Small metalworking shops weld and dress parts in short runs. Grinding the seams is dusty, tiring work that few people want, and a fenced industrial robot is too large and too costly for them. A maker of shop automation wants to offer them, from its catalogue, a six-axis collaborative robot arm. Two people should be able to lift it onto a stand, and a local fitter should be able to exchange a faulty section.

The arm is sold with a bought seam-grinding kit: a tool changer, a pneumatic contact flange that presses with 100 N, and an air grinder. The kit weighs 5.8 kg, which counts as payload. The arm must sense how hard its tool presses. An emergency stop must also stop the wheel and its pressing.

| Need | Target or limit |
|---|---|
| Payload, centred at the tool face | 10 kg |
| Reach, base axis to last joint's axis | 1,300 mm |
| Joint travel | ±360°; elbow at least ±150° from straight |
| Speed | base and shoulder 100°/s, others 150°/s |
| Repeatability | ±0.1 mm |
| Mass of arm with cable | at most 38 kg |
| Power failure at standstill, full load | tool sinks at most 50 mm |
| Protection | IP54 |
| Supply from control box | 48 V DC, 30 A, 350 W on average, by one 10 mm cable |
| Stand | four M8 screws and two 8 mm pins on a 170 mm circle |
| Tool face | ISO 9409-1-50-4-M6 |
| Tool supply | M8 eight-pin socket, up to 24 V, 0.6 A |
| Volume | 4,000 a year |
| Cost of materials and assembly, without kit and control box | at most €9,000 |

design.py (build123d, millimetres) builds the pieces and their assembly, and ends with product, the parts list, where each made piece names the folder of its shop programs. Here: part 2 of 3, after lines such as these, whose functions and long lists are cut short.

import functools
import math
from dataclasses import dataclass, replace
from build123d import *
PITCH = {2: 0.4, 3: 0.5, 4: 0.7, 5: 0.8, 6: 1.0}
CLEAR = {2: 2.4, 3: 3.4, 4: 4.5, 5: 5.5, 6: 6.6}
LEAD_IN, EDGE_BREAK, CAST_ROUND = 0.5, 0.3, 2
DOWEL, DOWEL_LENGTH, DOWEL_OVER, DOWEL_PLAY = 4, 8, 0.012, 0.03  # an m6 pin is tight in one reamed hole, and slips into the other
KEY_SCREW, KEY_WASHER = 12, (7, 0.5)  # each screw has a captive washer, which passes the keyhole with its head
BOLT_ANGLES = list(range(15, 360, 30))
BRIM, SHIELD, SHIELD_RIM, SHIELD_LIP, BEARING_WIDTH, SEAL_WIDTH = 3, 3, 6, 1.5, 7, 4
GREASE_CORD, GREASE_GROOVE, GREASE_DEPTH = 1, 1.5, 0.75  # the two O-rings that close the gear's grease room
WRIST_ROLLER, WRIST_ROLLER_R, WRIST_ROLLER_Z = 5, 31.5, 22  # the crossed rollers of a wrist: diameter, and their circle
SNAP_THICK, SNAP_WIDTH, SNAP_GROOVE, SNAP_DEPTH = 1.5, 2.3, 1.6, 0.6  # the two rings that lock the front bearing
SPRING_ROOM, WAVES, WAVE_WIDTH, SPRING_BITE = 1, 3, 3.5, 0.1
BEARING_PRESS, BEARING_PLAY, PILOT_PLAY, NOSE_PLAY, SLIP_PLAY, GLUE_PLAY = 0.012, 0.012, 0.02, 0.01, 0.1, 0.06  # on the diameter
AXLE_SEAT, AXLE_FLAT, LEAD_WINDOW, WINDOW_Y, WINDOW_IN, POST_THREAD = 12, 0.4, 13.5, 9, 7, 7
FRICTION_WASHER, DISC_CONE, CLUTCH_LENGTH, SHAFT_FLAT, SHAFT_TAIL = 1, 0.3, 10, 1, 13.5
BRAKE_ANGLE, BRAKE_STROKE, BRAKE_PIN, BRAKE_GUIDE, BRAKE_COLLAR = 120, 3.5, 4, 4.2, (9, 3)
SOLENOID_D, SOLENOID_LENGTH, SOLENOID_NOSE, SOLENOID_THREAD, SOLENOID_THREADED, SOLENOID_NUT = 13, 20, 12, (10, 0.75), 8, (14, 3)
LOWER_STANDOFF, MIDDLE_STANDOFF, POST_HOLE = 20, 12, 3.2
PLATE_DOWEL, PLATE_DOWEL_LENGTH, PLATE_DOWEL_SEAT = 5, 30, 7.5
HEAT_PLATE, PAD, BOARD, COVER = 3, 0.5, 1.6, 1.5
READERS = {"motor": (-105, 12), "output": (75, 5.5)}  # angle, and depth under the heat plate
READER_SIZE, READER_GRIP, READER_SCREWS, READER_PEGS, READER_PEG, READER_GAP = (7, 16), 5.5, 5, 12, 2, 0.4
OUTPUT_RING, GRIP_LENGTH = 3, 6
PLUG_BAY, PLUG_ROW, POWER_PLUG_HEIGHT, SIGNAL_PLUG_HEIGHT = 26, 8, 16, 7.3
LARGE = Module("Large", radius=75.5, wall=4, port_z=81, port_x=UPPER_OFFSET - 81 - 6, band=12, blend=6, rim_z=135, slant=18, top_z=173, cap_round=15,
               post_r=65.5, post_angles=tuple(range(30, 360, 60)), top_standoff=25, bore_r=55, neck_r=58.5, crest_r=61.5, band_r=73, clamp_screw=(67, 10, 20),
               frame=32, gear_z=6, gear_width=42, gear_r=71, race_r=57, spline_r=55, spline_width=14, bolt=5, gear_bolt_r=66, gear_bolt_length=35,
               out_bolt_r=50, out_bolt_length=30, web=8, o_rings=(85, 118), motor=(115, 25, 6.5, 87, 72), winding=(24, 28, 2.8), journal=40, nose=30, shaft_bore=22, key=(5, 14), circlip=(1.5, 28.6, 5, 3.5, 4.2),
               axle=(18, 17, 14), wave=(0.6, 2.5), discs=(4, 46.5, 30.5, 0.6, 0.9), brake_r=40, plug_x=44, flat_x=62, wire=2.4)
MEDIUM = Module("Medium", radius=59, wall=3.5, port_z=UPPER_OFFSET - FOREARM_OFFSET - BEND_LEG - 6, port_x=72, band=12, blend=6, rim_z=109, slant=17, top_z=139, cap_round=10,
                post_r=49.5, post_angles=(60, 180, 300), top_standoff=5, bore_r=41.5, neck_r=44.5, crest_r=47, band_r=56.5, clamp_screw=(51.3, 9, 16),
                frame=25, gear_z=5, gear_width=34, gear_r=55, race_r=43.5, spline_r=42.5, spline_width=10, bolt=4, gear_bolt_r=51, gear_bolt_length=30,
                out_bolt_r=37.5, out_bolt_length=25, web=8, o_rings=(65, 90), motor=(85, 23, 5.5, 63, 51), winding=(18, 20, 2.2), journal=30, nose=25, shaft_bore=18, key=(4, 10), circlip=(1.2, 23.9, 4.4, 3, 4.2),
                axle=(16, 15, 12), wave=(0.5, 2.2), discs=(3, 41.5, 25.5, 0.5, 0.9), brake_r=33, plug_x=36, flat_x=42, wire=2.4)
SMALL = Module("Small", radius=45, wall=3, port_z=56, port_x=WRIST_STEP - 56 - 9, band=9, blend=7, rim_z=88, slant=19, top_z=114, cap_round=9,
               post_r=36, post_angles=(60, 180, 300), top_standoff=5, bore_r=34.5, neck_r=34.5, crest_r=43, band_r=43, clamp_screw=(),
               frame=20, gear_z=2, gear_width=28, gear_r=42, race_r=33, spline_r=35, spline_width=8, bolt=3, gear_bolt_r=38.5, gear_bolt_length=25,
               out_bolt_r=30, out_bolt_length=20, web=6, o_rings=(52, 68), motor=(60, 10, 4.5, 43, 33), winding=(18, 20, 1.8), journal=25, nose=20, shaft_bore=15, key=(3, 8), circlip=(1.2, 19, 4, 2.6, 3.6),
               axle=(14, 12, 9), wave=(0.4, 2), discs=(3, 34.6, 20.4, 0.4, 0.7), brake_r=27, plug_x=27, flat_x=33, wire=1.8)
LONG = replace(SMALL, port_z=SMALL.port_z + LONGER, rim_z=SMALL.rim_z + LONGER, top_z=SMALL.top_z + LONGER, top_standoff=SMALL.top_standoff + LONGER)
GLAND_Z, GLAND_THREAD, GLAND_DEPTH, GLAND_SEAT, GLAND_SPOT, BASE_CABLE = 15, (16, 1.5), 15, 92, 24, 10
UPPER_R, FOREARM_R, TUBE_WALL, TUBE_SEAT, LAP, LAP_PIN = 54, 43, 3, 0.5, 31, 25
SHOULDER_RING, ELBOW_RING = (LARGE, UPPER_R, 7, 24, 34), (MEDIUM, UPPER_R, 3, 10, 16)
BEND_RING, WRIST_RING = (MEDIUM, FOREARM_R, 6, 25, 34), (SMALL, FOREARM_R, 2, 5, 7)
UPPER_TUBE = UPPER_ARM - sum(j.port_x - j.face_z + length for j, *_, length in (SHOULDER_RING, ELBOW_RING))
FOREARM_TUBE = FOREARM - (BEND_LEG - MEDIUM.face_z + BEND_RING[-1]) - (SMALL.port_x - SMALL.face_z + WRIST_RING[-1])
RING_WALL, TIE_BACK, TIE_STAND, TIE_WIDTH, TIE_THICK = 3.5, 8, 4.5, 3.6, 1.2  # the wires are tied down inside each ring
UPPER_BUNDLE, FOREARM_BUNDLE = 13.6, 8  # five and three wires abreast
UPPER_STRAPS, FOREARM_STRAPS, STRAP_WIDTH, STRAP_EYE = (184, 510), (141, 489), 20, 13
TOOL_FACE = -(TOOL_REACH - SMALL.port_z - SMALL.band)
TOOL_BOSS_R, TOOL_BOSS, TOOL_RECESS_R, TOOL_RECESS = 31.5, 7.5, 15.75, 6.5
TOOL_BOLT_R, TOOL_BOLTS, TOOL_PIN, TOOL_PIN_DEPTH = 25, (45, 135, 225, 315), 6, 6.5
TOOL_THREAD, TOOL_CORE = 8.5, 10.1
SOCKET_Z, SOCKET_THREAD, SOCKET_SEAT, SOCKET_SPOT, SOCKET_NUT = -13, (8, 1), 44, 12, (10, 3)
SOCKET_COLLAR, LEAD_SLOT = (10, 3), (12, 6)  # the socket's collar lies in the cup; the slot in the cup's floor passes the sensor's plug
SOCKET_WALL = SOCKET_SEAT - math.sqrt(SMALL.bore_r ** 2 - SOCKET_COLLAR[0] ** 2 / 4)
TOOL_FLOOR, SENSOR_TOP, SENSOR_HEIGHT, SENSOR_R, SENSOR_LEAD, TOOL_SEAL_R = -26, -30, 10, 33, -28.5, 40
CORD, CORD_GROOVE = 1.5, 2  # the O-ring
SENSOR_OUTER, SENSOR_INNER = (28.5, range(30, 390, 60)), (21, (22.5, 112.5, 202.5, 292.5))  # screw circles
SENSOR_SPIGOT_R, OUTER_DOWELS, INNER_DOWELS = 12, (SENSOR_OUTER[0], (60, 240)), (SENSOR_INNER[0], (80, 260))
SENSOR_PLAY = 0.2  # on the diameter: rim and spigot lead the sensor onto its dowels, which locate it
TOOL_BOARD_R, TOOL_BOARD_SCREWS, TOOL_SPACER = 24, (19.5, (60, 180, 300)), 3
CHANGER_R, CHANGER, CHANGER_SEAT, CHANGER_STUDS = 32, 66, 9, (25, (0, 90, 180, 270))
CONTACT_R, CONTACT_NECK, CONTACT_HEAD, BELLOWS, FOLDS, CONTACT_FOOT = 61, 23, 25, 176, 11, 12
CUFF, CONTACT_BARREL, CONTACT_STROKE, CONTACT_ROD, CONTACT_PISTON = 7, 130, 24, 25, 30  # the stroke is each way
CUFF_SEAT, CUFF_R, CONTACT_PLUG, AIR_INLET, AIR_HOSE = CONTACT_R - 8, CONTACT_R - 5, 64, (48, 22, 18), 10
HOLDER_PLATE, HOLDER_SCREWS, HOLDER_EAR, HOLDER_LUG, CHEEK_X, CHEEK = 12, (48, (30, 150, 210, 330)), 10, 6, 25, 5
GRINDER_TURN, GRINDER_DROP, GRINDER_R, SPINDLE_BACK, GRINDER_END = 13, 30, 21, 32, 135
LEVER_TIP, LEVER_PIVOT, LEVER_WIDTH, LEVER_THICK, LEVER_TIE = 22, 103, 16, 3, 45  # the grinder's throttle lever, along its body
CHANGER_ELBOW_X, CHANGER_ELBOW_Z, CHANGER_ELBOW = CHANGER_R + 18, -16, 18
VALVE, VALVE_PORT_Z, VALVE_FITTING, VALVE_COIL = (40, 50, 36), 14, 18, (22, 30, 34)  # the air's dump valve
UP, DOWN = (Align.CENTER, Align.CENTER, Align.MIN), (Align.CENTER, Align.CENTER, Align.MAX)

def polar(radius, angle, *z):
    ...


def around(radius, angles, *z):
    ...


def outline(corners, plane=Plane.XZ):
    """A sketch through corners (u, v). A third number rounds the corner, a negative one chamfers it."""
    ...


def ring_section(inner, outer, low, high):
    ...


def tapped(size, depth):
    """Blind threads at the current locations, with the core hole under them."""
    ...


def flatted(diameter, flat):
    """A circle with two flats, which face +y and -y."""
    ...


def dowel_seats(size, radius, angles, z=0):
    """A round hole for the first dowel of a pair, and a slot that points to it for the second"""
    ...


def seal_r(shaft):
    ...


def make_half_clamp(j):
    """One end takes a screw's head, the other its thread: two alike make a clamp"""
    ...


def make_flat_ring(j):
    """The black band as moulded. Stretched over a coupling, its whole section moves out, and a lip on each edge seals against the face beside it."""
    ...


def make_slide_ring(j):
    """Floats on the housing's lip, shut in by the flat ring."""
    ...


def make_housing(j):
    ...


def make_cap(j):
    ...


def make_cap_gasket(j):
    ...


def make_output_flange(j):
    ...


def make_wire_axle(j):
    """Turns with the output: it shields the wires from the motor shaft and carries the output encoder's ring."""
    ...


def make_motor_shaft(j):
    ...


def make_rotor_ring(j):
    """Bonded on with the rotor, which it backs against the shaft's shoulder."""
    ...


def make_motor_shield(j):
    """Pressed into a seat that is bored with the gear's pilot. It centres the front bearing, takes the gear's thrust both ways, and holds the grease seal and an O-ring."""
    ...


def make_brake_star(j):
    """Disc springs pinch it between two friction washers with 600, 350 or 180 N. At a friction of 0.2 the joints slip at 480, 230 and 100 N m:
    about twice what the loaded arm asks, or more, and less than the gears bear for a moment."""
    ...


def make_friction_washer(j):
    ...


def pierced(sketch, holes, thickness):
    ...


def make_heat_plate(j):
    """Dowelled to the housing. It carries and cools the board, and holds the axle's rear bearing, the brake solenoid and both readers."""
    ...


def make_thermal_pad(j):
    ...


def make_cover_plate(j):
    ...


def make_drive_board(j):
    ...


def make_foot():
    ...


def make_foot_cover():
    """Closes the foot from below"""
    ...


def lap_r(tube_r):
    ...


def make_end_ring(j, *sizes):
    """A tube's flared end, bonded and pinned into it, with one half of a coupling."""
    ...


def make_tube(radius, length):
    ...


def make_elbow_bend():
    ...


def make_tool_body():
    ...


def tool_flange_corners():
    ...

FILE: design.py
def make_tool_flange():
    """Hangs on the force sensor alone, led in by its spigot and located by two dowels; an O-ring bridges the gap to the body."""
    with BuildPart() as flange:
        revolve(outline(tool_flange_corners()), Axis.Z)
        with Locations(around(TOOL_BOLT_R, TOOL_BOLTS, TOOL_FACE)):  # blind, so that they don't pass the seal by
            Cylinder(3, TOOL_THREAD, align=UP, mode=Mode.SUBTRACT)
            Cylinder(2.5, TOOL_CORE, align=UP, mode=Mode.SUBTRACT)
        with Locations((TOOL_BOLT_R, 0, TOOL_FACE)):
            Cylinder(TOOL_PIN / 2, TOOL_PIN_DEPTH, align=UP, mode=Mode.SUBTRACT)
        with Locations(around(*SENSOR_INNER, SENSOR_TOP - SENSOR_HEIGHT)):
            tapped(4, 7)
        with Locations(around(*INNER_DOWELS, SENSOR_TOP - SENSOR_HEIGHT)):
            Cylinder(DOWEL / 2, DOWEL_LENGTH / 2, align=DOWN, mode=Mode.SUBTRACT)
    return flange.part


def make_tool_board():
    with BuildSketch() as disc:
        Circle(TOOL_BOARD_R)
    return pierced(disc.sketch, around(*TOOL_BOARD_SCREWS, POST_HOLE), BOARD)


# ======== Bought parts
def turned(corners):
    with BuildPart() as part:
        revolve(outline(corners), Axis.Z)
    return part.part


def make_ring(inner, outer, height):
    return turned([(inner, 0), (outer, 0), (outer, height), (inner, height)])


HEADS = {2: (3.8, 1.5), 3: (5.5, 2.5), 4: (7, 3), 5: (8.5, 4), 6: (10, 5)}  # ISO 4762: head and key


def make_screw(size, length):
    with BuildPart() as screw:
        Cylinder(size / 2, length, align=DOWN)
        Cylinder(HEADS[size][0] / 2, size, align=UP)
        with BuildSketch(Plane.XY.offset(0.45 * size)):
            RegularPolygon(HEADS[size][1] / 2, 6, major_radius=False, rotation=30)
        extrude(amount=size, mode=Mode.SUBTRACT)
    return screw.part


def make_coupling_screw():
    """Its hardened washer bridges the keyhole's slot."""
    with BuildPart() as screw:
        Cylinder(1.5, KEY_SCREW - KEY_WASHER[1], align=DOWN)
        Cylinder(KEY_WASHER[0] / 2, KEY_WASHER[1], align=UP)
        with BuildSketch(Plane.XY.offset(KEY_WASHER[1])):
            RegularPolygon(2.75, 6, major_radius=False, rotation=30)
        extrude(amount=2)
    return screw.part


def make_nut(size, flats, height):
    with BuildSketch() as hexagon:
        RegularPolygon(flats / 2, 6, major_radius=False)
    return pierced(hexagon.sketch, [(0, 0, size)], height)


def make_dowel(size, length):
    radius = (size + DOWEL_OVER) / 2
    return turned([(0, 0), (radius, 0, -size / 10), (radius, length, -size / 10), (0, length)])


def standoff_thread(length):
    return min(POST_THREAD, length - 1)


def make_standoff(length, stud):
    with BuildPart() as standoff:
        with BuildSketch():
            RegularPolygon(2.75, 6, major_radius=False, rotation=30)
        extrude(amount=length)
        Cylinder(1.5, stud, align=DOWN)
        with Locations((0, 0, length)):
            Cylinder(1.5, standoff_thread(length), align=DOWN, mode=Mode.SUBTRACT)
    return standoff.part


def make_o_ring(bore, cord):
    with BuildPart() as ring:
        Torus((bore + cord) / 2, cord / 2)
    return ring.part


def make_flexspline(j):
    r, band = j.pitch_r - 0.1, j.gear_z + j.spline_width
    with BuildPart() as hat:
        revolve(outline([(r - 1, j.cam_z), (r, j.cam_z), (r, band), (r - 0.4, band + 1), (r - 0.4, j.seat_z - BRIM, 1.5), (j.gear_r, j.seat_z - BRIM), (j.gear_r, j.seat_z, -LEAD_IN),
                         (j.race_r, j.seat_z), (j.race_r, j.seat_z - BRIM + 0.6), (r - 1, j.seat_z - BRIM + 0.6, 2.1)]), Axis.Z)
        with Locations(around(j.gear_bolt_r, BOLT_ANGLES)):
            Hole(CLEAR[j.bolt] / 2)
    return hat.part


def raceway(j, play):
    """The gap between the rings. A wrist's rollers run behind the inner ring's threads, where there is room for large ones."""
    if j.clamped:
        r, middle, half, top, neck = j.race_r, (j.ring_z + j.seat_z - BRIM) / 2, j.frame / 8, j.seat_z - BRIM - 1.5, []
    else:
        r, middle, half, top = WRIST_ROLLER_R, WRIST_ROLLER_Z, WRIST_ROLLER / math.sqrt(2), j.seat_z - BRIM - 0.7
        neck = [(j.race_r + play, middle - half - 1.2 + play), (r + play, middle - half - 0.6 + play)]
    return [*neck, (r + play, middle - half), (r + play + half - 0.5, middle), (r + play, middle + half), (r + play, top)]


def make_output_bearing_outer(j):
    with BuildPart() as ring:
        revolve(outline([(j.race_r + 0.2, j.ring_z), *raceway(j, 0.2), (j.race_r + 0.2, j.seat_z - BRIM), (j.gear_r, j.seat_z - BRIM), (j.gear_r, j.ring_z)]), Axis.Z)
        with Locations(around(j.gear_bolt_r, BOLT_ANGLES)):
            Hole(CLEAR[j.bolt] / 2)
    return ring.part


def inner_ring_thread(j):
    return j.out_bolt_length - j.web - j.spline_width + (2 if j.clamped else 1)


def make_output_bearing_inner(j):
    low, race, bore = j.gear_z + j.spline_width, raceway(j, 0), j.pitch_r + (1.2 if j.clamped else 0.6)
    with BuildPart() as ring:
        revolve(outline([(bore, low), (j.race_r, low), *race, (bore, race[-1][1], -LEAD_IN)]), Axis.Z)
        with Locations(around(j.out_bolt_r, BOLT_ANGLES, low)):
            Cylinder(j.bolt / 2, inner_ring_thread(j), align=UP, mode=Mode.SUBTRACT)
    return ring.part


def make_circular_spline(j):
    with BuildPart() as ring:
        revolve(ring_section(j.pitch_r + 0.1, j.spline_r, j.gear_z, j.gear_z + j.spline_width), Axis.Z)
        with Locations(around(j.out_bolt_r, BOLT_ANGLES)):
            Hole(CLEAR[j.bolt] / 2)
    return ring.part


def make_wave_generator(j):
    outer, ball, high = j.pitch_r - 1.2, j.frame / 6, j.gear_z + j.spline_width
    circle, middle = outer - 1 - ball / 2, (j.cam_z + high) / 2
    with BuildPart() as cam:
        revolve(outline([(j.nose / 2, j.cam_z), (outer, j.cam_z), (outer, high), (circle - ball, high), (circle - ball, middle), (j.nose / 2 + 5, middle),
                         (j.nose / 2 + 5, j.cam_end), (j.nose / 2, j.cam_end, -LEAD_IN)]), Axis.Z)
        revolve(ring_section(circle - 0.4 * ball, circle + 0.4 * ball, j.cam_z, middle), Axis.Z, mode=Mode.SUBTRACT)
        with Locations((0, 0, middle)), PolarLocations(circle, 23, 8):
            Sphere(ball / 2)
        with Locations((j.nose / 2, 0, j.cam_z)):
            Box(j.key[0] + 0.4, j.key[0] + 0.02, j.cam_end - j.cam_z, align=UP, mode=Mode.SUBTRACT)
    return cam.part


def make_key(j):
    with BuildPart() as key:
        with BuildSketch():
            SlotOverall(j.key[1] - 0.1, j.key[0] - 0.01)
        extrude(amount=j.key[0])
    return key.part


def make_circlip(j):
    thick, groove, lug, width, gap = j.circlip
    inner, across = groove / 2, gap / 2 + 2
    with BuildPart() as clip:
        with BuildSketch() as flat:
            with Locations((0, 0.2 * width)):
                Circle(inner + 0.8 * width)
            with Locations((-across, -0.6 * inner), (across, -0.6 * inner)):
                Rectangle(4, inner + lug, align=(Align.CENTER, Align.MAX))
            Circle(inner + lug, mode=Mode.INTERSECT)
            Circle(inner, mode=Mode.SUBTRACT)
            Rectangle(gap, inner + 2 * lug, align=(Align.CENTER, Align.MAX), mode=Mode.SUBTRACT)
            fillet(flat.vertices(), 0.15 * width)
            down = math.sqrt((inner + lug - 2) ** 2 - across ** 2)
            with Locations((-across, -down), (across, -down)):
                Circle(1, mode=Mode.SUBTRACT)
        extrude(amount=thick)
    return clip.part


def make_bearing_ring(j, outer):
    bore, middle = j.journal / 2, BEARING_WIDTH / 2
    race, back = (bore + 2, j.bearing_r) if outer else (bore + 1.95, bore)
    return turned([(back, 0, -0.4), (race, 0), (race, middle - 2), (race + 3, middle, 1.2), (race, middle + 2), (race, BEARING_WIDTH), (back, BEARING_WIDTH, -0.4)])


def make_stator(j):
    outside, stack, _, bore, _ = j.motor
    with BuildPart() as stator:
        revolve(ring_section(bore / 2, outside / 2, 0, stack), Axis.Z)
        with PolarLocations(bore / 2, j.winding[0]):
            Box(2.4, 1.2, stack, align=UP, mode=Mode.SUBTRACT)  # slot mouths
    return stator.part


def make_windings(j):
    outside, stack, tall, bore, _ = j.motor
    inner, outer = bore / 2 + 1.3, outside / 2 - j.winding[2]
    with BuildPart() as windings:
        for root, end in ((0, -tall), (stack, stack + tall)):
            revolve(outline([(inner, root), (outer, root), (outer, end, -1.4), (inner, end, -1.4)]), Axis.Z)
            with Locations((0, 0, end)), PolarLocations((inner + outer) / 2, j.winding[0]):
                Box(outer - inner + 2, 1, 1.5 * tall, mode=Mode.SUBTRACT)  # between the coils
    return windings.part


def make_rotor(j):
    _, stack, _, gap, bore = j.motor
    with BuildPart() as rotor:
        revolve(ring_section(bore / 2, gap / 2 - 0.6, 0, stack), Axis.Z)
        with PolarLocations(gap / 2, j.winding[1]):
            Box(5, 1, stack, align=UP, mode=Mode.SUBTRACT)  # between the magnets
    return rotor.part


def make_wave_spring(j):
    """Waved as it sits, between the rear bearing's outer ring and the floor of its seat."""
    thick, middle = j.wave[0], j.bearing_r - 0.3 - WAVE_WIDTH / 2
    rise = SPRING_ROOM - thick + 2 * SPRING_BITE
    with BuildPart() as spring:
        for wave in range(WAVES):
            for k in range(9):
                with BuildSketch(Plane.XZ.rotated((0, 0, (wave + k / 8) * 360 / WAVES))):
                    with Locations((middle, thick / 2 - SPRING_BITE + rise * math.sin(k * math.pi / 8) ** 2)):
                        Rectangle(WAVE_WIDTH, thick)
            loft()
    return spring.part


def make_disc_spring(j):
    """Pressed nearly flat, as it sits."""
    _, outside, bore, thick, _ = j.discs
    low, high = -SPRING_BITE, DISC_CONE + SPRING_BITE
    return turned([(bore / 2, high), (outside / 2, low), (outside / 2, low + thick), (bore / 2, high + thick)])


def make_snap_ring(inner):
    with BuildPart() as ring:
        revolve(ring_section(inner, inner + SNAP_WIDTH, 0, SNAP_THICK), Axis.Z, 340)
    return ring.part


def make_shaft_seal(shaft, seat_r):
    lip, outer = shaft / 2 - 0.1, seat_r + 0.08
    return turned([(lip + 0.8, 0), (outer, 0), (outer, SEAL_WIDTH), (outer - 1, SEAL_WIDTH), (outer - 1, 1.2), (lip + 1.5, 1.2), (lip + 1, SEAL_WIDTH - 0.4), (lip, SEAL_WIDTH - 1)])


def make_axle_bearing_outer(j):
    inner, outer = j.axle[1] / 2 + 1.2, j.axle_bearing_r
    return turned([(inner, 0), (outer + 0.8, 0), (outer + 0.8, 0.8), (outer, 0.8), (outer, 4, -0.2), (inner, 4)])


ARMATURE, SPRING_SEAT = (4, 10), 18


def make_solenoid():
    thread, outer, floor = SOLENOID_THREAD[0] / 2, SOLENOID_D / 2, ARMATURE[0] - BRAKE_STROKE
    return turned([(2.03, -SOLENOID_NOSE), (3.5, -SOLENOID_NOSE), (3.5, -SOLENOID_THREADED), (thread, -SOLENOID_THREADED), (thread, 0), (outer, 0), (outer, SOLENOID_LENGTH, -LEAD_IN), (1.1, SOLENOID_LENGTH),
                   (1.1, SPRING_SEAT), (2.7, SPRING_SEAT), (2.7, ARMATURE[1]), (3.6, ARMATURE[1]), (3.6, floor), (2.03, floor)])


def make_brake_pin():
    knob, shank, wall = SOLENOID_LENGTH + BRAKE_STROKE + 0.3, BRAKE_PIN / 2, -HEAT_PLATE - LOWER_STANDOFF
    collar, low = BRAKE_COLLAR[0] / 2, wall + 1.5 + BRAKE_STROKE
    return turned([(0, wall - 1), (shank, wall - 1, -0.4), (shank, low), (collar, low, -0.3), (collar, low + BRAKE_COLLAR[1]), (shank, low + BRAKE_COLLAR[1]), (shank, ARMATURE[0]),
                   (3.5, ARMATURE[0]), (3.5, ARMATURE[1]), (1, ARMATURE[1]), (1, knob), (2.5, knob), (2.5, knob + 1.5), (0, knob + 1.5)])


def make_brake_spring():
    rise = SPRING_SEAT - ARMATURE[1] - 0.4
    with BuildPart() as spring:
        with BuildLine():
            coil = Helix(rise / 7, rise, 2.1, center=(0, 0, ARMATURE[1] + 0.2))
        with BuildSketch(Plane(coil @ 0, z_dir=coil % 0)):
            Circle(0.2)
        sweep(is_frenet=True)
    return spring.part


def make_motor_encoder_ring(j):
    """Its steel hub sits on the shaft's flats, and backs the disc springs against the circlip."""
    with BuildPart() as ring:
        Cylinder(j.encoder_r, j.clutch_end - j.motor_ring_z, align=UP)
        extrude(flatted(j.nose + PILOT_PLAY, SHAFT_FLAT), CLUTCH_LENGTH, mode=Mode.SUBTRACT)
    return ring.part


def make_output_encoder_ring(j):
    """Set on the axle's flat and shoulder in a weak retaining compound: it stays when the board is changed, and a puller draws it off to reach the brake."""
    with BuildPart() as ring:
        revolve(ring_section((j.axle[1] + PILOT_PLAY) / 2, j.encoder_r, 0, OUTPUT_RING), Axis.Z)
        with Locations((0, j.axle[1] / 2 - AXLE_FLAT)):
            Box(j.axle[1], 1, OUTPUT_RING, align=(Align.CENTER, Align.MIN, Align.MIN))
    return ring.part


def make_wire_bush(j):
    """One at each end keeps the wires off the axle's edge, and lets them turn and slide; it is slit, to go round them once their plugs are through."""
    outer, flange = j.axle[2] / 2 + 0.02, j.axle[1] / 2 - 0.1
    with BuildPart() as bush:
        revolve(outline([(outer - 0.5, -6), (outer, -6, -0.2), (outer, 0), (flange, 0), (flange, 1), (outer - 0.5, 1, 0.8)]), Axis.Z, 355)
    return bush.part


def make_wire_grip(j, wires):
    """Slit likewise. It holds the wires in the cover plate, so that their plugs take no twist; from here they lie free through the axle and a bow beyond it."""
    outer = j.axle[2] / 2 + 0.15
    with BuildPart() as grip:
        revolve(outline([(0, -GRIP_LENGTH), (outer, -GRIP_LENGTH, -LEAD_IN), (outer, 0), (outer + 1.5, 0), (outer + 1.5, 1), (0, 1)]), Axis.Z)
        for _, d, _, _, lane in wires:
            with Locations(lane):
                Hole(d / 2)
                Box(0.2, j.axle[2], 3 * GRIP_LENGTH, align=(Align.CENTER, Align.MAX, Align.CENTER), mode=Mode.SUBTRACT)
    return grip.part


def make_wire_tie(tube_r, width):
    wall = lap_r(tube_r) - RING_WALL
    with BuildPart() as tie:
        with Locations((wall, 0)):
            Box(5, 12.5, 12.5)
        Cylinder(wall, 20, rotation=(0, 0, 180), mode=Mode.INTERSECT)
        with BuildSketch(), Locations((wall - TIE_STAND, 0)):
            SlotOverall(width + 2 * TIE_THICK, 2.4 + 2 * TIE_THICK, rotation=90)
            SlotOverall(width, 2.4, rotation=90, mode=Mode.SUBTRACT)
        extrude(amount=TIE_WIDTH / 2, both=True)
    return tie.part


def make_cable_tie(radius):
    with BuildPart() as tie:
        revolve(ring_section(radius, radius + TIE_THICK, -TIE_WIDTH / 2, TIE_WIDTH / 2), Axis.Z)
        with Locations((0, -radius - 3)):
            Box(5, 5, 6)  # its head
    return tie.part


def make_reader(depth):
    """Hangs under z = 0; two pegs set its air gap."""
    with BuildPart() as reader:
        with BuildSketch():
            RectangleRounded(*READER_SIZE, 1)
        extrude(amount=-depth)
        with GridLocations(0, READER_SCREWS, 1, 2):
            Hole(CLEAR[2] / 2)
            with Locations((0, 0, -READER_GRIP)):
                Cylinder(2.1, depth, align=DOWN, mode=Mode.SUBTRACT)
        with GridLocations(0, READER_PEGS, 1, 2):
            Cylinder((READER_PEG - PILOT_PLAY) / 2, 2, align=UP)
        chamfer(reader.edges().group_by(Axis.Z)[-1], 0.3)
    return reader.part


def make_power_plug(pins):
    """Plug and board socket, mated; the two cut corners are its key."""
    half = 3.3 + 0.9 * pins
    with BuildPart() as plug:
        for low, high, inset in ((0, 8, 0), (8, 9, 0.4), (9, POWER_PLUG_HEIGHT, 0)):
            x, y = 2.6 - inset, half - inset
            extrude(outline([(-x, -y, -1.4), (x, -y, -1.4), (x, y), (-x, y)], Plane.XY.offset(low)), high - low)
    return plug.part


def make_wrist_plug():
    """Plug and board socket, mated; the plug passes a wrist's wire axle."""
    with BuildPart() as plug:
        Box(4.4, 9.6, 9, align=UP)
        Box(3.9, 6.8, POWER_PLUG_HEIGHT, align=UP)
        with Locations((2.5, 0, 6)):
            Box(1.6, 2.6, 9, align=UP)  # the latch
    return plug.part


def make_signal_plug(pins):
    length = 1.25 * pins + 3.25
    with BuildPart() as plug:
        Box(4.25, length, 4.2, align=UP)
        Box(3, length - 2, SIGNAL_PLUG_HEIGHT, align=UP)
        with Locations((1.8, 0, 4.2)):
            Box(1, 2.4, 2.6, align=UP)  # the latch
    return plug.part


def make_force_sensor():
    """Its rim is screwed and dowelled to the tool body, its hub to the flange."""
    spigot = SENSOR_SPIGOT_R - SENSOR_PLAY / 2
    with BuildPart() as sensor:
        revolve(outline([(0, -2), (spigot, -2, -LEAD_IN), (spigot, 0), (25, 0), (25, 0.5), (SENSOR_R, 0.5), (SENSOR_R, SENSOR_HEIGHT, -0.3), (25.5, SENSOR_HEIGHT),
                         (25.5, SENSOR_HEIGHT - 0.5), (0, SENSOR_HEIGHT - 0.5)]), Axis.Z)
        with Locations(around(*SENSOR_OUTER)):
            Hole(2)
        with Locations(around(*SENSOR_INNER, SENSOR_HEIGHT)):
            CounterBoreHole(CLEAR[4] / 2, 3.75, 6)
        for dowels, z in ((INNER_DOWELS, 0), (OUTER_DOWELS, SENSOR_HEIGHT)):
            extrude(dowel_seats(DOWEL, *dowels, z), (DOWEL_LENGTH + 1) / 2, both=True, mode=Mode.SUBTRACT)
    return sensor.part


def make_tool_socket():
    """Screwed in from the cup, so that its lead and plug pass no hole; a nut outside locks it."""
    thread = SOCKET_THREAD[0] / 2
    with BuildPart() as socket:
        revolve(outline([(0, -SOCKET_WALL), (thread, -SOCKET_WALL), (thread, 8, -0.3), (2.8, 8), (2.8, 4), (0, 4)]), Axis.Z)
        extrude(Pos(Z=-SOCKET_WALL) * flatted(SOCKET_COLLAR[0], 0.5), -SOCKET_COLLAR[1])
        with Locations([(0, 0, 4)] + around(1.8, [k * 360 / 7 for k in range(7)], 4)):
            Cylinder(0.3, 3, align=UP)
    return socket.part


def make_gland():
    thread, bore = GLAND_THREAD[0] / 2, BASE_CABLE / 2
    with BuildPart() as gland:
        revolve(outline([(0, -GLAND_DEPTH), (thread, -GLAND_DEPTH), (thread, 0), (9.5, 0), (9.5, 15, 2), (bore + 2, 18), (bore + 1, 32), (0, 32)]), Axis.Z)
        extrude(flatted(22, 1), 7)
        Hole(bore)
    return gland.part


def make_arm_plug():
    return turned([(0, 0), (8, 0), (11, 18), (15, 22), (15, 50), (18, 50), (18, 72, -1), (13, 72), (13, 62), (0, 62)])

def make_strap_liner(radius):
    half = STRAP_WIDTH / 2
    return turned([(radius - 0.1, -half), (radius + 3.5, -half, 1), (radius + 3.5, 4 - half, 1), (radius + 1.5, 4 - half), (radius + 1.5, half - 4), (radius + 3.5, half - 4, 1),
                   (radius + 3.5, half, 1), (radius - 0.1, half)])


def make_strap_band(radius):
    with BuildPart() as band:
        with BuildSketch():
            for x, outer, mode in ((0, radius + 2.3, Mode.ADD), (radius + STRAP_EYE, 11.2, Mode.ADD), (0, radius + 1.5, Mode.SUBTRACT), (radius + STRAP_EYE, 10.4, Mode.SUBTRACT)):
                with Locations((x, 0)):
                    Circle(outer, mode=mode)
        extrude(amount=STRAP_WIDTH / 2 - 4, both=True)
    return band.part


# ======== The grinding kit: other makers' units, drawn from outside
CONTACT_TOP = -CHANGER - CONTACT_NECK
BELLOWS_TOP = CONTACT_TOP - CONTACT_HEAD
HOLDER_TOP = BELLOWS_TOP - BELLOWS - CONTACT_FOOT
GRINDER_TOP = HOLDER_TOP - HOLDER_PLATE
GRINDER_Z, HEAD_Z = GRINDER_TOP - GRINDER_DROP, CONTACT_TOP - CONTACT_HEAD / 2
GRINDER_AXIS = Plane((0, 0, GRINDER_Z), x_dir=polar(1, GRINDER_TURN, 0), z_dir=polar(1, GRINDER_TURN - 90, 0))
SPINDLE = Pos(polar(SPINDLE_BACK, 90 + GRINDER_TURN, GRINDER_TOP)) * Rot(Z=GRINDER_TURN)
HANDLE_HOLES = [SPINDLE * Pos(side * CHEEK_X, 0, -GRINDER_DROP) * Rot(Y=90 * side) for side in (1, -1)]  # the grinder's threads for a side handle
HANDLE_THREAD, SPINDLE_R, SPINDLE_SEAT, HOLDER_PILOT, TOGGLE_THREAD, TOGGLE_FOOT = 13, 6, -50, 20, 9, 3
TOGGLE_HOLES = [Rot(Z=turn) * Pos(CONTACT_R + HOLDER_EAR, 0, HOLDER_TOP - HOLDER_PLATE / 2) * Rot(Y=90) for turn in (0, 180)]
PISTON_Z, PISTON = BELLOWS_TOP - CONTACT_BARREL + 60, 10


def stub(start, way, radius, length):
    with Locations(Plane(start, z_dir=way)):
        Cylinder(radius, length, align=UP)


def make_tool_changer():
    r, pilot = CHANGER_R, TOOL_RECESS_R - 0.02
    with BuildPart() as changer:
        revolve(outline([(0, 4), (pilot, 4, -LEAD_IN), (pilot, 0), (r, 0, -1), (r, -22), (r - 1, -22), (r - 1, -24), (r + 1, -24), (r + 1, -36, -1), (r - 0.5, -36), (r - 0.5, -CHANGER, -1),
                         (0, -CHANGER)], Plane.YZ), Axis.Z)
        with Locations([Plane(at, z_dir=(0, 0, -1)) for at in around(TOOL_BOLT_R, TOOL_BOLTS, -CHANGER)]):
            CounterBoreHole(CLEAR[6] / 2, 5.3, CHANGER - CHANGER_SEAT)
        with Locations((TOOL_BOLT_R, 0)):
            Cylinder(TOOL_PIN / 2 - 0.01, 6, align=DOWN, mode=Mode.SUBTRACT)
        with Locations(around(*CHANGER_STUDS, -CHANGER)):
            Cylinder(2.5, 16, align=DOWN)
        with Locations([Plane(polar(r, angle, -30), z_dir=polar(1, angle, 0)) for angle in range(0, 360, 30)]):
            Cylinder(2, 3, mode=Mode.SUBTRACT)  # the holes round its locking collar
        for side in (1, -1):  # its air elbows
            stub((side * CHANGER_ELBOW_X, 0, CHANGER_ELBOW_Z), (-side, 0, 0), 4.5, 20)
            stub((side * CHANGER_ELBOW_X, 0, CHANGER_ELBOW_Z + 6 * side), (0, 0, -side), 5, CHANGER_ELBOW + 6)
    return changer.part


def make_changer_plug():
    """Shuts an air elbow that isn't used: the elbow's release ring, and the plug's grip."""
    return turned([(0, 0), (4.5, 0), (4.5, 3, -LEAD_IN), (2.5, 3), (2.5, 5), (3.5, 5), (3.5, 21, 1), (0, 21)])


def make_contact_head():
    end, low, high = BELLOWS_TOP - CONTACT_BARREL, PISTON_Z - CONTACT_STROKE, PISTON_Z + PISTON + CONTACT_STROKE
    rod, bore = CONTACT_ROD + SLIP_PLAY / 2, CONTACT_PISTON + SLIP_PLAY / 2
    with BuildPart() as head:
        revolve(outline([(0, -CHANGER), (30, -CHANGER), (30, -CHANGER - 10, -LEAD_IN), (15, -CHANGER - 10), (15, CONTACT_TOP), (CONTACT_R, CONTACT_TOP, -2), (CONTACT_R, BELLOWS_TOP),
                         (CUFF_SEAT, BELLOWS_TOP), (CUFF_SEAT, BELLOWS_TOP - CUFF), (44, BELLOWS_TOP - CUFF), (44, end), (rod, end), (rod, low), (bore, low), (bore, high), (0, high)]), Axis.Z)
        with Locations(around(*CHANGER_STUDS, -CHANGER)):
            Cylinder(CLEAR[5] / 2, 10, align=DOWN, mode=Mode.SUBTRACT)
    return head.part


SILENCERS = {-80: Vector(0.5, -0.12, -0.86).normalized(), -52: Vector(0.2, 0.15, -0.9).normalized()}
OUTLET_ANGLE, OUTLET_WAY = -22, Vector(0.4, -0.2, -0.9).normalized()  # the elbow for the grinder's hose
OUTLET_END = Vector(polar(CONTACT_R + 12, OUTLET_ANGLE, HEAD_Z)) + OUTLET_WAY * 40


def make_contact_fittings():
    """The signal plug's angled end, the air's inlet and outlet, and the two exhaust elbows."""
    with BuildPart() as fittings:
        stub((CONTACT_R + CONTACT_PLUG - 4, 0, HEAD_Z), (1, 0, 0), 6.5, 12)
        stub((CONTACT_R + CONTACT_PLUG + 8, 0, HEAD_Z - 9), (0, 0, 1), 8, 28)
        stub((*AIR_INLET[:2], CONTACT_TOP), (0, 0, 1), 8, AIR_INLET[2])
        stub(polar(CONTACT_R, OUTLET_ANGLE, HEAD_Z), polar(1, OUTLET_ANGLE, 0), 6, 12)
        stub(OUTLET_END, -OUTLET_WAY, 7.5, 48)
        for angle, down in SILENCERS.items():
            stub(polar(CONTACT_R, angle, HEAD_Z), polar(1, angle, 0), 6, 18)
            stub(Vector(polar(CONTACT_R + 18, angle, HEAD_Z)) - down * 8, down, 7.5, 48)
    return fittings.part


def make_contact_plug():
    """The signal plug's metal barrel, with its two coupling nuts."""
    with BuildPart() as plug:
        for start, radius, length in ((0, 6, CONTACT_PLUG - 4), (6, 7.5, 12), (44, 7.5, 12)):
            stub((CONTACT_R + start, 0, HEAD_Z), (1, 0, 0), radius, length)
    return plug.part


def make_contact_silencers():
    with BuildPart() as silencers:
        for angle, down in SILENCERS.items():
            stub(Vector(polar(CONTACT_R + 18, angle, HEAD_Z)) + down * 40, down, 9, 42)
        fillet(silencers.edges().filter_by(GeomType.CIRCLE).sort_by(Axis.Z)[:2], 5)
    return silencers.part


def make_bellows():
    pitch, top, end = (BELLOWS - 2 * CUFF) / FOLDS, BELLOWS_TOP - CUFF, BELLOWS_TOP - BELLOWS
    folds = [corner for k in range(FOLDS) for corner in ((CUFF_R, top - k * pitch), (CONTACT_R + 7, top - (k + 0.5) * pitch, 3))]
    return turned([(CUFF_R, BELLOWS_TOP), *folds, (CUFF_R, end + CUFF), (CUFF_R, end), (CUFF_SEAT, end), (CUFF_SEAT, BELLOWS_TOP)])


def make_bellows_band():
    with BuildPart() as band:
        revolve(ring_section(CUFF_R - 0.2, CUFF_R + 0.6, 0, CUFF - 1), Axis.Z)
        with Locations(Rot(Z=-125) * Pos(CUFF_R + 2, 0)):
            Box(4, 12, CUFF - 1, align=UP)  # its lock
    return band.part


def make_contact_slide():
    foot = BELLOWS_TOP - BELLOWS
    with BuildPart() as slide:
        revolve(outline([(0, PISTON_Z + PISTON), (CONTACT_PISTON, PISTON_Z + PISTON), (CONTACT_PISTON, PISTON_Z), (CONTACT_ROD, PISTON_Z), (CONTACT_ROD, foot + CUFF), (CUFF_SEAT, foot + CUFF),
                         (CUFF_SEAT, foot), (CONTACT_R - 2, foot, -1), (CONTACT_R - 2, HOLDER_TOP), (0, HOLDER_TOP)]), Axis.Z)
        with Locations((0, 0, HOLDER_TOP)):
            Box(2 * (CONTACT_R + HOLDER_EAR) - 0.4, 21.9, HOLDER_LUG, align=UP)  # the lugs that the toggles hook on
            Cylinder(HOLDER_PILOT, 5, align=UP, mode=Mode.SUBTRACT)
    return slide.part


def make_grinder_holder():
    with BuildPart() as holder:
        with BuildSketch(Plane.XY.offset(GRINDER_TOP)):
            Circle(CONTACT_R)
            RectangleRounded(2 * (CONTACT_R + HOLDER_EAR), 30, 3)
        extrude(amount=HOLDER_PLATE)
        with BuildSketch(Plane.XY.offset(GRINDER_TOP)), Locations(around(*HOLDER_SCREWS)):
            Circle(HEADS[5][0] / 2)
            RegularPolygon(HEADS[5][1] / 2, 6, major_radius=False, mode=Mode.SUBTRACT)
        extrude(amount=-5)  # its screws' heads
        with Locations((0, 0, HOLDER_TOP)):
            Cylinder(HOLDER_PILOT - SLIP_PLAY / 2, 4, align=UP)
        with Locations(TOGGLE_HOLES):
            Cylinder(2, TOGGLE_THREAD, align=DOWN, mode=Mode.SUBTRACT)
        for place in HANDLE_HOLES:  # two cheeks take the grinder's head between them
            with BuildSketch(Plane(place.position, x_dir=(0, 0, 1), z_dir=place.z_axis.direction)):
                Rectangle(GRINDER_DROP, 24, align=(Align.MIN, Align.CENTER))
                Circle(12)
                Circle(CLEAR[6] / 2, mode=Mode.SUBTRACT)
            extrude(amount=CHEEK)
    return holder.part


def make_holder_latches():
    x, z, hook = CONTACT_R + HOLDER_EAR, HOLDER_TOP, HOLDER_TOP + HOLDER_LUG
    with BuildPart() as latches:
        extrude(outline([(x, z - 16), (x + 6, z - 16), (x + 4, z - 30), (x + 7, z - 30), (x + 16, z + 8, 6), (x + 16, z + 36, 4), (x, z + 36, 3),
                         (x, hook + 4), (x - 5, hook + 3), (x - 5, hook), (x, hook)]), 11, both=True)
        with Locations((x + 14, 0, z + 24)):
            Box(10, 14, 30, mode=Mode.SUBTRACT)
        stub((x + 8, -14, z + 26), (0, 1, 0), 2.5, 28)
        with Locations((x, 0, z)), GridLocations(0, 23.2, 1, 2):  # cheeks beside the lug keep the holder from turning
            Box(8, 1.2, HOLDER_LUG + 2, align=UP)
        with Locations(TOGGLE_HOLES[0] * Pos(Z=TOGGLE_FOOT + 15)):
            CounterBoreHole(CLEAR[4] / 2, 4, 15, 20)
    return latches.part


def make_grinder_head():
    """Angle head and guard."""
    bore = SPINDLE_R + SLIP_PLAY / 2
    with BuildPart() as head:
        with Locations(SPINDLE):
            add(turned([(0, 0), (24, 0, 3), (24, -52, 6), (16, -56), (16, -62), (57, -65, 8), (57, -88), (54, -88), (54, -72), (bore, -72), (bore, SPINDLE_SEAT), (0, SPINDLE_SEAT)]))
        stub(GRINDER_AXIS.origin, -GRINDER_AXIS.z_dir, GRINDER_R + 1, SPINDLE_BACK - 8)
        with Locations(HANDLE_HOLES):
            Cylinder(8, 6, align=DOWN)
            Cylinder(3, HANDLE_THREAD, align=DOWN, mode=Mode.SUBTRACT)
    return head.part


def make_grinder_wheel():
    """Spindle, wheel and flange nut."""
    with BuildPart() as wheel:
        revolve(outline([(0, SPINDLE_SEAT), (SPINDLE_R, SPINDLE_SEAT), (SPINDLE_R, -74), (18, -74), (18, -80), (26, -85), (50, -85), (50, -91), (24, -91), (17, -86), (15, -86), (15, -90), (0, -90)]), Axis.Z)
        with Locations((0, 0, -90)), PolarLocations(10, 2):
            Cylinder(2, 3, align=UP, mode=Mode.SUBTRACT)
    return wheel.part


def make_grinder_body():
    r, end = GRINDER_R, GRINDER_END
    with BuildPart() as body:
        revolve(outline([(0, 0), (r, 0), (r, 55, 20), (r - 2, 70, 20), (r - 2, end - 28), (r, end - 26), (r, end - 12, 5), (0, end - 12)]), Axis.Z)
        stub((0, 0, end - 20), (0, -1, 0), 6, r + 5)  # the speed regulator's boss
    return body.part


def make_grinder_lever():
    """The throttle lever with its pivot, pressed down on the body: the tie keeps it so, and the air in the hose starts and stops the wheel."""
    with BuildPart() as lever:
        with BuildSketch(Plane.ZX.offset(GRINDER_R)), Locations(((LEVER_TIP + LEVER_PIVOT + 3) / 2, 0)):
            RectangleRounded(LEVER_PIVOT + 3 - LEVER_TIP, LEVER_WIDTH, 2)
        extrude(amount=LEVER_THICK)
        stub((-LEVER_WIDTH / 2 - 2, GRINDER_R + 0.8, LEVER_PIVOT), (1, 0, 0), 2.8, LEVER_WIDTH + 4)
    return lever.part


def make_grinder_tie():
    """Drawn tight round the grinder's body and its lever."""
    x, y = LEVER_WIDTH / 2, GRINDER_R + LEVER_THICK
    u, v = polar(GRINDER_R, math.degrees(math.atan2(y, x) - math.acos(GRINDER_R / math.hypot(x, y))))
    with BuildSketch() as held:
        with BuildLine():
            Polyline((u, v), (x, y), (-x, y), (-u, v))
            ThreePointArc((-u, v), (0, -GRINDER_R), (u, v))
        make_face()
    with BuildPart() as tie:
        with BuildSketch():
            offset(held.sketch, TIE_THICK)
            add(held.sketch, mode=Mode.SUBTRACT)
        extrude(amount=TIE_WIDTH / 2, both=True)
        with Locations((0, -GRINDER_R - 3)):
            Box(5, 5, 6)  # its head
    return tie.part


def make_grinder_inlet():
    """The exhaust muffler with its ring of vents, and the hose's swivel elbow."""
    with BuildPart() as inlet:
        stub((0, 0, GRINDER_END - 12), (0, 0, 1), 15, 5)
        chamfer(inlet.edges().group_by(Axis.Z)[-1], 1)
        with Locations((0, 0, GRINDER_END - 7)), PolarLocations(11.3, 12):
            Cylinder(1.5, 4, align=DOWN, mode=Mode.SUBTRACT)
        stub((0, 0, GRINDER_END - 7), (0, 0, 1), 8, 14)
        stub((0, 0, GRINDER_END), (1, 0, 0), 6, 24)
        stub((24, -10, GRINDER_END), (0, 1, 0), 9, 34)
    return inlet.part


def make_grinder_inlet_nut():
    with BuildPart() as nut:
        with BuildSketch(Plane.XY.offset(GRINDER_END + 7)):
            RegularPolygon(6, 6, major_radius=False)
        extrude(amount=4)
    return nut.part


def make_dump_valve():
    """With its coil dead it shuts the supply off and vents the hose through its silencer"""
    with BuildPart() as valve:
        Box(*VALVE, align=UP)
        with Locations((0, 0, VALVE[2])):
            Box(*VALVE_COIL, align=UP)
        fillet(valve.edges().filter_by(Axis.Z), 2)
        for side in (1, -1):  # push-in fittings for the hose and the supply
            stub((0, side * VALVE[1] / 2, VALVE_PORT_Z), (0, side, 0), 8.5, VALVE_FITTING)
        stub((-VALVE[0] / 2, 0, VALVE_PORT_Z), (-1, 0, 0), 8, 35)
    return valve.part


def make_stop_plug():
    return turned([(0, 0), (4, 0), (6.5, 12), (6.5, 30), (7.5, 30), (7.5, 42, -LEAD_IN), (4.5, 42), (4.5, 35), (0, 35)])


# ======== The list of pieces: each one's entry, function and sizes
PIECES = {}
GREY, BLUE, BRIGHT = "#6b6a6c paint", "#8fb8d8 plastic", "bright aluminium"


def made(name, material, finish, *maker, **more):
    PIECES[name] = ({"folder": name.lower().replace(" ", "_"), "material": material, "finish": finish, **more}, maker)


def bought(name, sold_as, material, finish, grams, *maker, **more):
    PIECES[name] = ({"bought": sold_as, "material": material, "finish": finish, "grams": grams, **more}, maker)


def standard(name, sold_as, *maker):
    PIECES[name] = ({"bought": sold_as}, maker)


def threads(size, places, start, end, male=False, pitch=None):
    return [{"male": male, "d": size, "pitch": pitch or PITCH[size], "from": [x, y, start], "to": [x, y, end]} for x, y in places]


def list_module(j, gear_grams, gear_rated, motor_grams, motor_torque, torque_constant):
    n = j.name
    made(f"{n} housing", "aluminium A356", GREY, make_housing, j)
    made(f"{n} cap", "PP", BLUE, make_cap, j)
    made(f"{n} cap gasket", "foam", "black rubber", make_cap_gasket, j)  # closed-cell EPDM, self-adhesive
    made(f"{n} flat ring", "rubber NBR", "black rubber", make_flat_ring, j)
    made(f"{n} slide ring", "PTFE", "#3c3d40 plastic", make_slide_ring, j)
    made(f"{n} output flange", "aluminium 7075-T6", BRIGHT, make_output_flange, j)
    made(f"{n} wire axle", "aluminium 6061-T6", BRIGHT, make_wire_axle, j)
    made(f"{n} motor shaft", "alloy steel 42CrMo4", "steel", make_motor_shaft, j)
    made(f"{n} rotor ring", "aluminium 6061-T6", BRIGHT, make_rotor_ring, j)
    made(f"{n} motor shield", "aluminium 6061-T6", BRIGHT, make_motor_shield, j)
    made(f"{n} brake star", "alloy steel 42CrMo4", "grey steel", make_brake_star, j)
    made(f"{n} friction washer", "phosphor bronze", "bronze", make_friction_washer, j)
    made(f"{n} heat plate", "aluminium 5052-H32", BRIGHT, make_heat_plate, j)
    made(f"{n} thermal pad", "silicone", "#d9a0a8 plastic", make_thermal_pad, j)
    made(f"{n} drive board", "FR4", "green", make_drive_board, j)
    made(f"{n} cover plate", "aluminium 5052-H32", BRIGHT, make_cover_plate, j)
    if j.clamped:
        made(f"{n} half clamp", "aluminium 7075-T6", BRIGHT, make_half_clamp, j)
    kind = f"hollow hat unit {j.frame} with sealed crossed roller bearing" if j.clamped else \
        f"hat gear set {j.frame} in a sealed crossed roller bearing made to order, {2 * j.gear_r} across, " \
        f"38 rollers of {WRIST_ROLLER} on a {2 * WRIST_ROLLER_R:g} circle, 145 N m of tilt running, 400 N m static"
    gear = f"strain wave reducer, {kind}, 100 to 1, {gear_rated[0]} N m on average, {gear_rated[1]} N m at peak"
    low = j.gear_z + j.spline_width
    bought(f"{n} flexspline", gear, "alloy steel", "bright steel", round(0.08 * gear_grams), make_flexspline, j)
    bought(f"{n} circular spline", gear, "ductile iron", "grey steel", round(0.15 * gear_grams), make_circular_spline, j)
    bought(f"{n} wave generator", gear, "bearing steel", "bright steel", round(0.13 * gear_grams), make_wave_generator, j)
    bought(f"{n} crossed roller outer ring", gear, "bearing steel", "blackened steel", round(0.36 * gear_grams), make_output_bearing_outer, j)
    bought(f"{n} crossed roller inner ring", gear, "bearing steel", "ground steel", round(0.28 * gear_grams), make_output_bearing_inner, j,
           threads=threads(j.bolt, around(j.out_bolt_r, BOLT_ANGLES), low, low + inner_ring_thread(j)))
    motor = f"frameless torque motor {j.motor[0]} x {j.motor[1]}, bore {j.motor[4]}, {motor_torque} N m, {torque_constant} N m/A, 48 V, {6 if j.clamped else 3} leads"
    bought(f"{n} stator", motor, "laminated silicon steel", "steel", motor_grams[0], make_stator, j)
    bought(f"{n} windings", motor, "copper, potted", "copper", motor_grams[1], make_windings, j)
    bought(f"{n} rotor", motor, "steel ring with neodymium magnets", "nickel", motor_grams[2], make_rotor, j)
    bearing = f"sealed ball bearing {j.journal} x {j.journal + 12} x 7"
    bought(f"{n} motor bearing inner ring", bearing, "bearing steel", "ground steel", round(0.34 * j.journal), make_bearing_ring, j, False)
    bought(f"{n} motor bearing outer ring", bearing, "bearing steel", "ground steel", round(0.5 * j.journal), make_bearing_ring, j, True)
    bearing, bore = f"flanged ball bearing {j.axle[1]} x {j.axle[1] + 6} x 4, shielded", j.axle[1] / 2
    bought(f"{n} axle bearing inner ring", bearing, "bearing steel", "ground steel", 1.5, make_ring, bore, bore + 1.1, 4)
    bought(f"{n} axle bearing outer ring", bearing, "bearing steel", "ground steel", 2.5, make_axle_bearing_outer, j)
    bought(f"{n} wave spring", f"wave spring washer for a {j.journal + 12} bore, {WAVES} waves, {j.wave[0]} thick, {j.wave[1]} free", "spring steel", "blackened steel",
           round(0.1 * j.journal * j.wave[0], 1), make_wave_spring, j, flexible=True)
    _, outside, inside, thick, cone = j.discs
    bought(f"{n} disc spring", f"disc spring {outside} x {inside} x {thick}, {thick + cone:g} free", "spring steel", "blackened steel",
           round((outside ** 2 - inside ** 2) * thick / 162, 1), make_disc_spring, j, flexible=True)
    for seat, size, inner in (("shaft", j.journal, j.journal / 2 - SNAP_DEPTH), ("bore", 2 * j.bearing_r, j.bearing_r + SNAP_DEPTH - SNAP_WIDTH)):
        bought(f"{n} {seat} snap ring", f"flat wire circlip for a {size:g} {seat}, {SNAP_THICK} x {SNAP_WIDTH}", "spring steel", "blackened spring steel",
               round(0.08 * size, 1), make_snap_ring, inner, flexible=True)
    bought(f"{n} shield seal", f"rotary shaft seal {j.journal} x {2 * j.bearing_r:g} x {SEAL_WIDTH}, nbr", "rubber", "black rubber", j.journal / 8, make_shaft_seal, j.journal, j.bearing_r)
    for seat, size in zip(("flange", "shield"), j.o_rings):
        standard(f"{n} {seat} O-ring", f"ORING {size}x{GREASE_CORD}", make_o_ring, size, GREASE_CORD)
    bought(f"{n} key", f"parallel key DIN 6885 A {j.key[0]} x {j.key[0]} x {j.key[1]}", "steel C45", "steel", round(j.key[0] ** 2 * j.key[1] / 135, 1), make_key, j)
    bought(f"{n} circlip", f"shaft circlip DIN 471 {j.nose} x {j.circlip[0]}, groove {j.circlip[1]} x {j.circlip[0] + 0.1:.1f}", "spring steel", "blackened spring steel",
           round(j.nose ** 2 / 300, 1), make_circlip, j, flexible=True)
    bought(f"{n} motor encoder ring", f"magnetic pole ring {2 * j.encoder_r:g}, bore {j.nose} with two flats, one track", "steel", "blackened steel", round(0.55 * j.nose), make_motor_encoder_ring, j)
    bought(f"{n} output encoder ring", f"magnetic pole ring {2 * j.encoder_r:g}, bore {j.axle[1]} with a flat, two tracks", "steel", "blackened steel", round(0.75 * j.nose), make_output_encoder_ring, j)
    bought(f"{n} wire bush", f"slit push-in cable bush for a {j.axle[2]} hole, nylon", "PA6", "white plastic", 0.2, make_wire_bush, j)
    bought(f"{n} wire grip", f"slit strain relief grommet for a {j.axle[2]} hole, {len(axle_wires(j))} wires, nbr", "rubber", "black rubber", round(j.axle[2] / 12, 1), make_wire_grip, j, axle_wires(j))

def list_pieces():
    list_module(LARGE, 2940, (281, 433), (549, 370, 367), 4.3, 0.17)
    list_module(MEDIUM, 1310, (140, 204), (291, 170, 191), 2.4, 0.115)
    list_module(SMALL, 720, (64, 107), (88, 50, 54), 0.5, 0.09)  # the listed unit would be as large as the whole wrist: only its gear set is taken
    centre = [(0, 0)]
    made("Long wrist housing", "aluminium A356", GREY, make_housing, LONG)
    made("Foot", "aluminium 6061-T6", BRIGHT, make_foot)
    made("Foot cover", "aluminium 5052-H32", BRIGHT, make_foot_cover)
    made("Upper tube", "aluminium 6063-T6", BRIGHT, make_tube, UPPER_R, UPPER_TUBE)
    made("Forearm tube", "aluminium 6063-T6", BRIGHT, make_tube, FOREARM_R, FOREARM_TUBE)
    for name, sizes in (("Shoulder", SHOULDER_RING), ("Elbow", ELBOW_RING), ("Bend", BEND_RING), ("Wrist", WRIST_RING)):
        made(f"{name} end ring", "aluminium 6061-T6", BRIGHT, make_end_ring, *sizes)
    made("Elbow bend", "aluminium A356", GREY, make_elbow_bend)
    made("Tool body", "aluminium 6061-T6", BRIGHT, make_tool_body)
    made("Tool flange", "aluminium 6061-T6", BRIGHT, make_tool_flange)
    made("Tool board", "FR4", "green", make_tool_board)
    for size, lengths in {2: (8,), 3: (5, 8, 10, 20, 25), 4: (6, 10, 16, 25, 30), 5: (20, 30, 35), 6: (16,)}.items():
        for length in lengths:
            standard(f"Screw M{size}x{length}", f"ISO4762 M{size}x{length}", make_screw, size, length)
    bought("Coupling screw", f"hexagon head screw M3 x {KEY_SCREW} with captive hardened washer, ISO 10644, 8.8", "zinc steel", "zinc steel", 1.1, make_coupling_screw,
           threads=threads(3, centre, 0, KEY_WASHER[1] - KEY_SCREW, True))
    standard("Nut M5", "ISO4032 M5", make_nut, 5, 8, 4.7)
    bought("Solenoid nut", "panel nut M10 x 0.75, 14 across flats", "zinc steel", "zinc steel", 2, make_nut, SOLENOID_THREAD[0], *SOLENOID_NUT,
           threads=threads(SOLENOID_THREAD[0], centre, 0, SOLENOID_NUT[1], pitch=SOLENOID_THREAD[1]))
    standard("Dowel", f"ISO2338 {DOWEL}x{DOWEL_LENGTH}", make_dowel, DOWEL, DOWEL_LENGTH)
    standard("Plate dowel", f"ISO2338 {PLATE_DOWEL}x{PLATE_DOWEL_LENGTH}", make_dowel, PLATE_DOWEL, PLATE_DOWEL_LENGTH)
    standard("Washer M3", "ISO7089 M3", make_ring, 1.6, 3.5, PAD)
    standard("Tool pin", "ISO2338 6x12", turned, [(0, 0), (3, 0, -0.4), (3, 12, -0.4), (0, 12)])
    standard("Tool O-ring", f"ORING {2 * TOOL_SEAL_R}x{CORD}", make_o_ring, 2 * TOOL_SEAL_R, CORD)
    for shaft in (20, 25, 30):
        bought(f"Shaft seal {shaft}", f"rotary shaft seal {shaft} x {2 * seal_r(shaft):g} x 4, nbr", "rubber", "black rubber", shaft / 10, make_shaft_seal, shaft, seal_r(shaft))
    for length, stud in ((5, 6), (12, 10), (20, 6), (25, 6)):
        bought(f"Standoff {length}", f"male-female hexagon standoff M3 x {length} + {stud}, 5.5 across flats, steel", "zinc steel", "zinc steel", round(0.2 * length, 1), make_standoff, length, stud,
               threads=threads(3, centre, 0, -stud, True) + threads(3, centre, length, length - standoff_thread(length)))
    solenoid = "tubular pull solenoid 12 V, 2 W, 13 x 20, with sprung hardened locking pin and collar, stroke 3.5"
    bought("Brake solenoid", solenoid, "zinc steel", "zinc steel", 17, make_solenoid, threads=threads(SOLENOID_THREAD[0], centre, 0, -SOLENOID_THREADED, True, SOLENOID_THREAD[1]))
    bought("Brake pin", solenoid, "hardened steel", "steel", 6, make_brake_pin)
    bought("Brake spring", solenoid, "spring steel", "steel", 0.1, make_brake_spring, flexible=True)
    bought("Motor encoder reader", "magnetic encoder reader, incremental, 3.3 V", "PBT", "black plastic", 2, make_reader, READERS["motor"][1])
    bought("Output encoder reader", "magnetic encoder reader, absolute 19 bit, 3.3 V", "zinc die casting", "#5a4030 paint", 3, make_reader, READERS["output"][1])
    bought("Power plug", "keyed board connector with plug, XT30, 2 pins, 5 mm pitch, 15 A lasting", "PA6", "white plastic", 2, make_power_plug, 2)
    bought("Phase plug", "keyed board connector with plug, MR30, 3 pins, 3.5 mm pitch, 15 A lasting", "PA6", "#e8dcb0 plastic", 3, make_power_plug, 3)
    bought("Wrist plug", "latching board connector with crimp plug, Micro-Fit+, 2 pins, 3 mm pitch, 13 A lasting", "PA6", "black plastic", 1.5, make_wrist_plug)
    for pins in (2, 3, 4, 5, 6, 8):
        bought(f"Signal plug {pins}", f"latching board connector with plug, JST GH, {pins} pins", "PA6", "#4c9a3c plastic" if pins == 2 else "white plastic", pins / 10, make_signal_plug, pins)
    bought("Tool wire grip", f"slit strain relief grommet for a {SMALL.axle[2]} hole, 3 thin wires, nbr", "rubber", "black rubber", 0.8, make_wire_grip, SMALL, tool_wires())
    bought("Board spacer", "spacer sleeve 3.2 x 6 x 3, aluminium", "aluminium", BRIGHT, 0.1, make_ring, 1.6, 3, TOOL_SPACER)
    bought("Force sensor", "six-axis force and torque sensor 66 x 10, 3.3 V", "stainless steel", "steel", 190, make_force_sensor, threads=threads(4, around(*SENSOR_OUTER), SENSOR_HEIGHT, 0.5))
    bought("Tool socket", "circular connector M8 A, 8 pins, panel, rear mount, 30 V, 1.5 A", "brass", "nickel", 6, make_tool_socket,
           threads=threads(SOCKET_THREAD[0], centre, -SOCKET_WALL, 8, True, SOCKET_THREAD[1]))
    bought("Socket nut", "panel nut M8 x 1, 10 across flats", "brass", "nickel", 1, make_nut, SOCKET_THREAD[0], *SOCKET_NUT,
           threads=threads(SOCKET_THREAD[0], centre, 0, SOCKET_NUT[1], pitch=SOCKET_THREAD[1]))
    bought("Cable gland", "cable gland M16 x 1.5 with long thread and bend guard, cable 4.5 to 10 mm, nylon", "PA6", "black plastic", 8, make_gland,
           threads=threads(GLAND_THREAD[0], centre, 0, -GLAND_DEPTH, True, GLAND_THREAD[1]))
    bought("Arm plug", "circular cable plug to the control box, 48 V 30 A and bus", "zinc", "black plastic", 120, make_arm_plug)
    for name, radius, bundle in (("Upper", UPPER_R, UPPER_BUNDLE), ("Forearm", FOREARM_R, FOREARM_BUNDLE)):
        strap = f"rubber-lined hose clip {2 * radius} with guide eye"
        bought(f"{name} strap liner", strap, "rubber", "black rubber", round(radius / 3), make_strap_liner, radius)
        bought(f"{name} strap band", strap, "stainless steel", "stainless steel", round(radius * 0.7), make_strap_band, radius)
        bought(f"{name} wire tie", f"cable tie {TIE_WIDTH} on an adhesive base, for a {2 * radius} tube", "PA6", "white plastic", 1, make_wire_tie, radius, bundle)
    bought("Hose tie", f"cable tie {TIE_WIDTH} x 100", "PA6", "black plastic", 0.5, make_cable_tie, 8.8)
    bought("Grinder tie", f"cable tie {TIE_WIDTH} x 200", "PA6", "black plastic", 1, make_grinder_tie)
    bought("Dump valve", f"3/2 solenoid exhaust valve, normally closed, 24 V 1.2 W, 1000 l/min, with silencer and fittings for a {AIR_HOSE} mm hose",
           "aluminium", "black paint", 240, make_dump_valve)
    bought("Stop plug", "circular cable plug M12 to the control box's safety output, 24 V", "TPU", "black plastic", 12, make_stop_plug)
    unit = "robot tool changer 64, ISO 9409-1-50-4-M6, both halves"
    bought("Tool changer", unit, "aluminium", "black paint", 520, make_tool_changer, threads=threads(5, around(*CHANGER_STUDS), -CHANGER, -CHANGER - 16, True))
    bought("Tool changer plug", unit, "PBT", "white plastic", 1, make_changer_plug)
    unit = f"active contact flange, pneumatic actuator 100 N, stroke {2 * CONTACT_STROKE}"
    bought("Contact flange head", unit, "aluminium", "#c9bd5a paint", 2300, make_contact_head)
    bought("Contact flange fittings", unit, "PBT", "black plastic", 80, make_contact_fittings)
    bought("Contact flange plug", unit, "brass", "nickel", 40, make_contact_plug)
    bought("Contact flange silencers", unit, "PE", "#9fb4dc plastic", 20, make_contact_silencers)
    bought("Contact flange bellows", unit, "rubber", "black rubber", 250, make_bellows)
    bought("Contact flange band", unit, "stainless steel", "blackened steel", 15, make_bellows_band)
    bought("Contact flange slide", unit, "aluminium", "#c9bd5a paint", 600, make_contact_slide)
    side_threads = lambda size, places, depth: [{"male": False, "d": size, "pitch": PITCH[size], "from": tuple(place.position), "to": tuple(point(place, 0, 0, -depth))} for place in places]
    bought("Grinder holder", "quick-change grinder holder", "aluminium", "black paint", 390, make_grinder_holder, threads=side_threads(4, TOGGLE_HOLES, TOGGLE_THREAD))
    bought("Grinder holder toggles", "toggle latch 66 x 22", "stainless steel", "stainless steel", 65, make_holder_latches)
    unit = "angle grinder, air motor 400 W, 12000 rpm, with 100 mm wheel"
    bought("Grinder head", unit, "aluminium", "black paint", 600, make_grinder_head, threads=side_threads(6, HANDLE_HOLES, HANDLE_THREAD))
    bought("Grinder wheel", unit, "steel and bonded abrasive", "#5a4a44 paint", 150, make_grinder_wheel)
    bought("Grinder body", unit, "aluminium", "#17788c paint", 600, make_grinder_body)
    bought("Grinder lever", unit, "zinc steel", "bright steel", 25, make_grinder_lever)
    bought("Grinder inlet", unit, "PBT", "black plastic", 40, make_grinder_inlet)
    bought("Grinder inlet nut", unit, "zinc steel", "bright steel", 4, make_grinder_inlet_nut)


# ======== Putting it together
PLACES, BODIES, JOINS, ORDER = {}, {"base": []}, [], []
JOINTS, COUPLES, DRIVES, STOPS, SPRINGS, CABLES = [], [], [], [], [], []
FLIP = Rot(X=180)


def put(name, body, *places):
    """Places copies of a piece on a body, and gives their names."""
    first = len(PLACES.setdefault(name, []))
    PLACES[name] += places
    names = [f"{name}-{first + k + 1}" for k in range(len(places))]
    BODIES.setdefault(body, []).extend(names)
    return names


def copies(name):
    maker, *sizes = PIECES[name][1]
    piece = maker(*sizes)
    return [place * piece for place in PLACES[name]]


def point(frame, *at):
    return (frame * Pos(*at)).position


def way(frame, *direction):
    return point(frame, *direction) - frame.position


def circle_of(frame, radius, angles, z, turn=Location()):
    return [frame * Rot(Z=angle) * Pos(radius, 0, z) * turn for angle in angles]


def step(names, source=None, travel=0, **more):
    return {"put": names, **({"from": source, "travel": travel} if travel else {}), **more}


def group(name, *steps):
    ORDER.append({"group": name, "steps": list(steps)})
    return [f"@{name}"]


def join(some, others, how):
    JOINS.extend([one, other, how] for one in some for other in others)
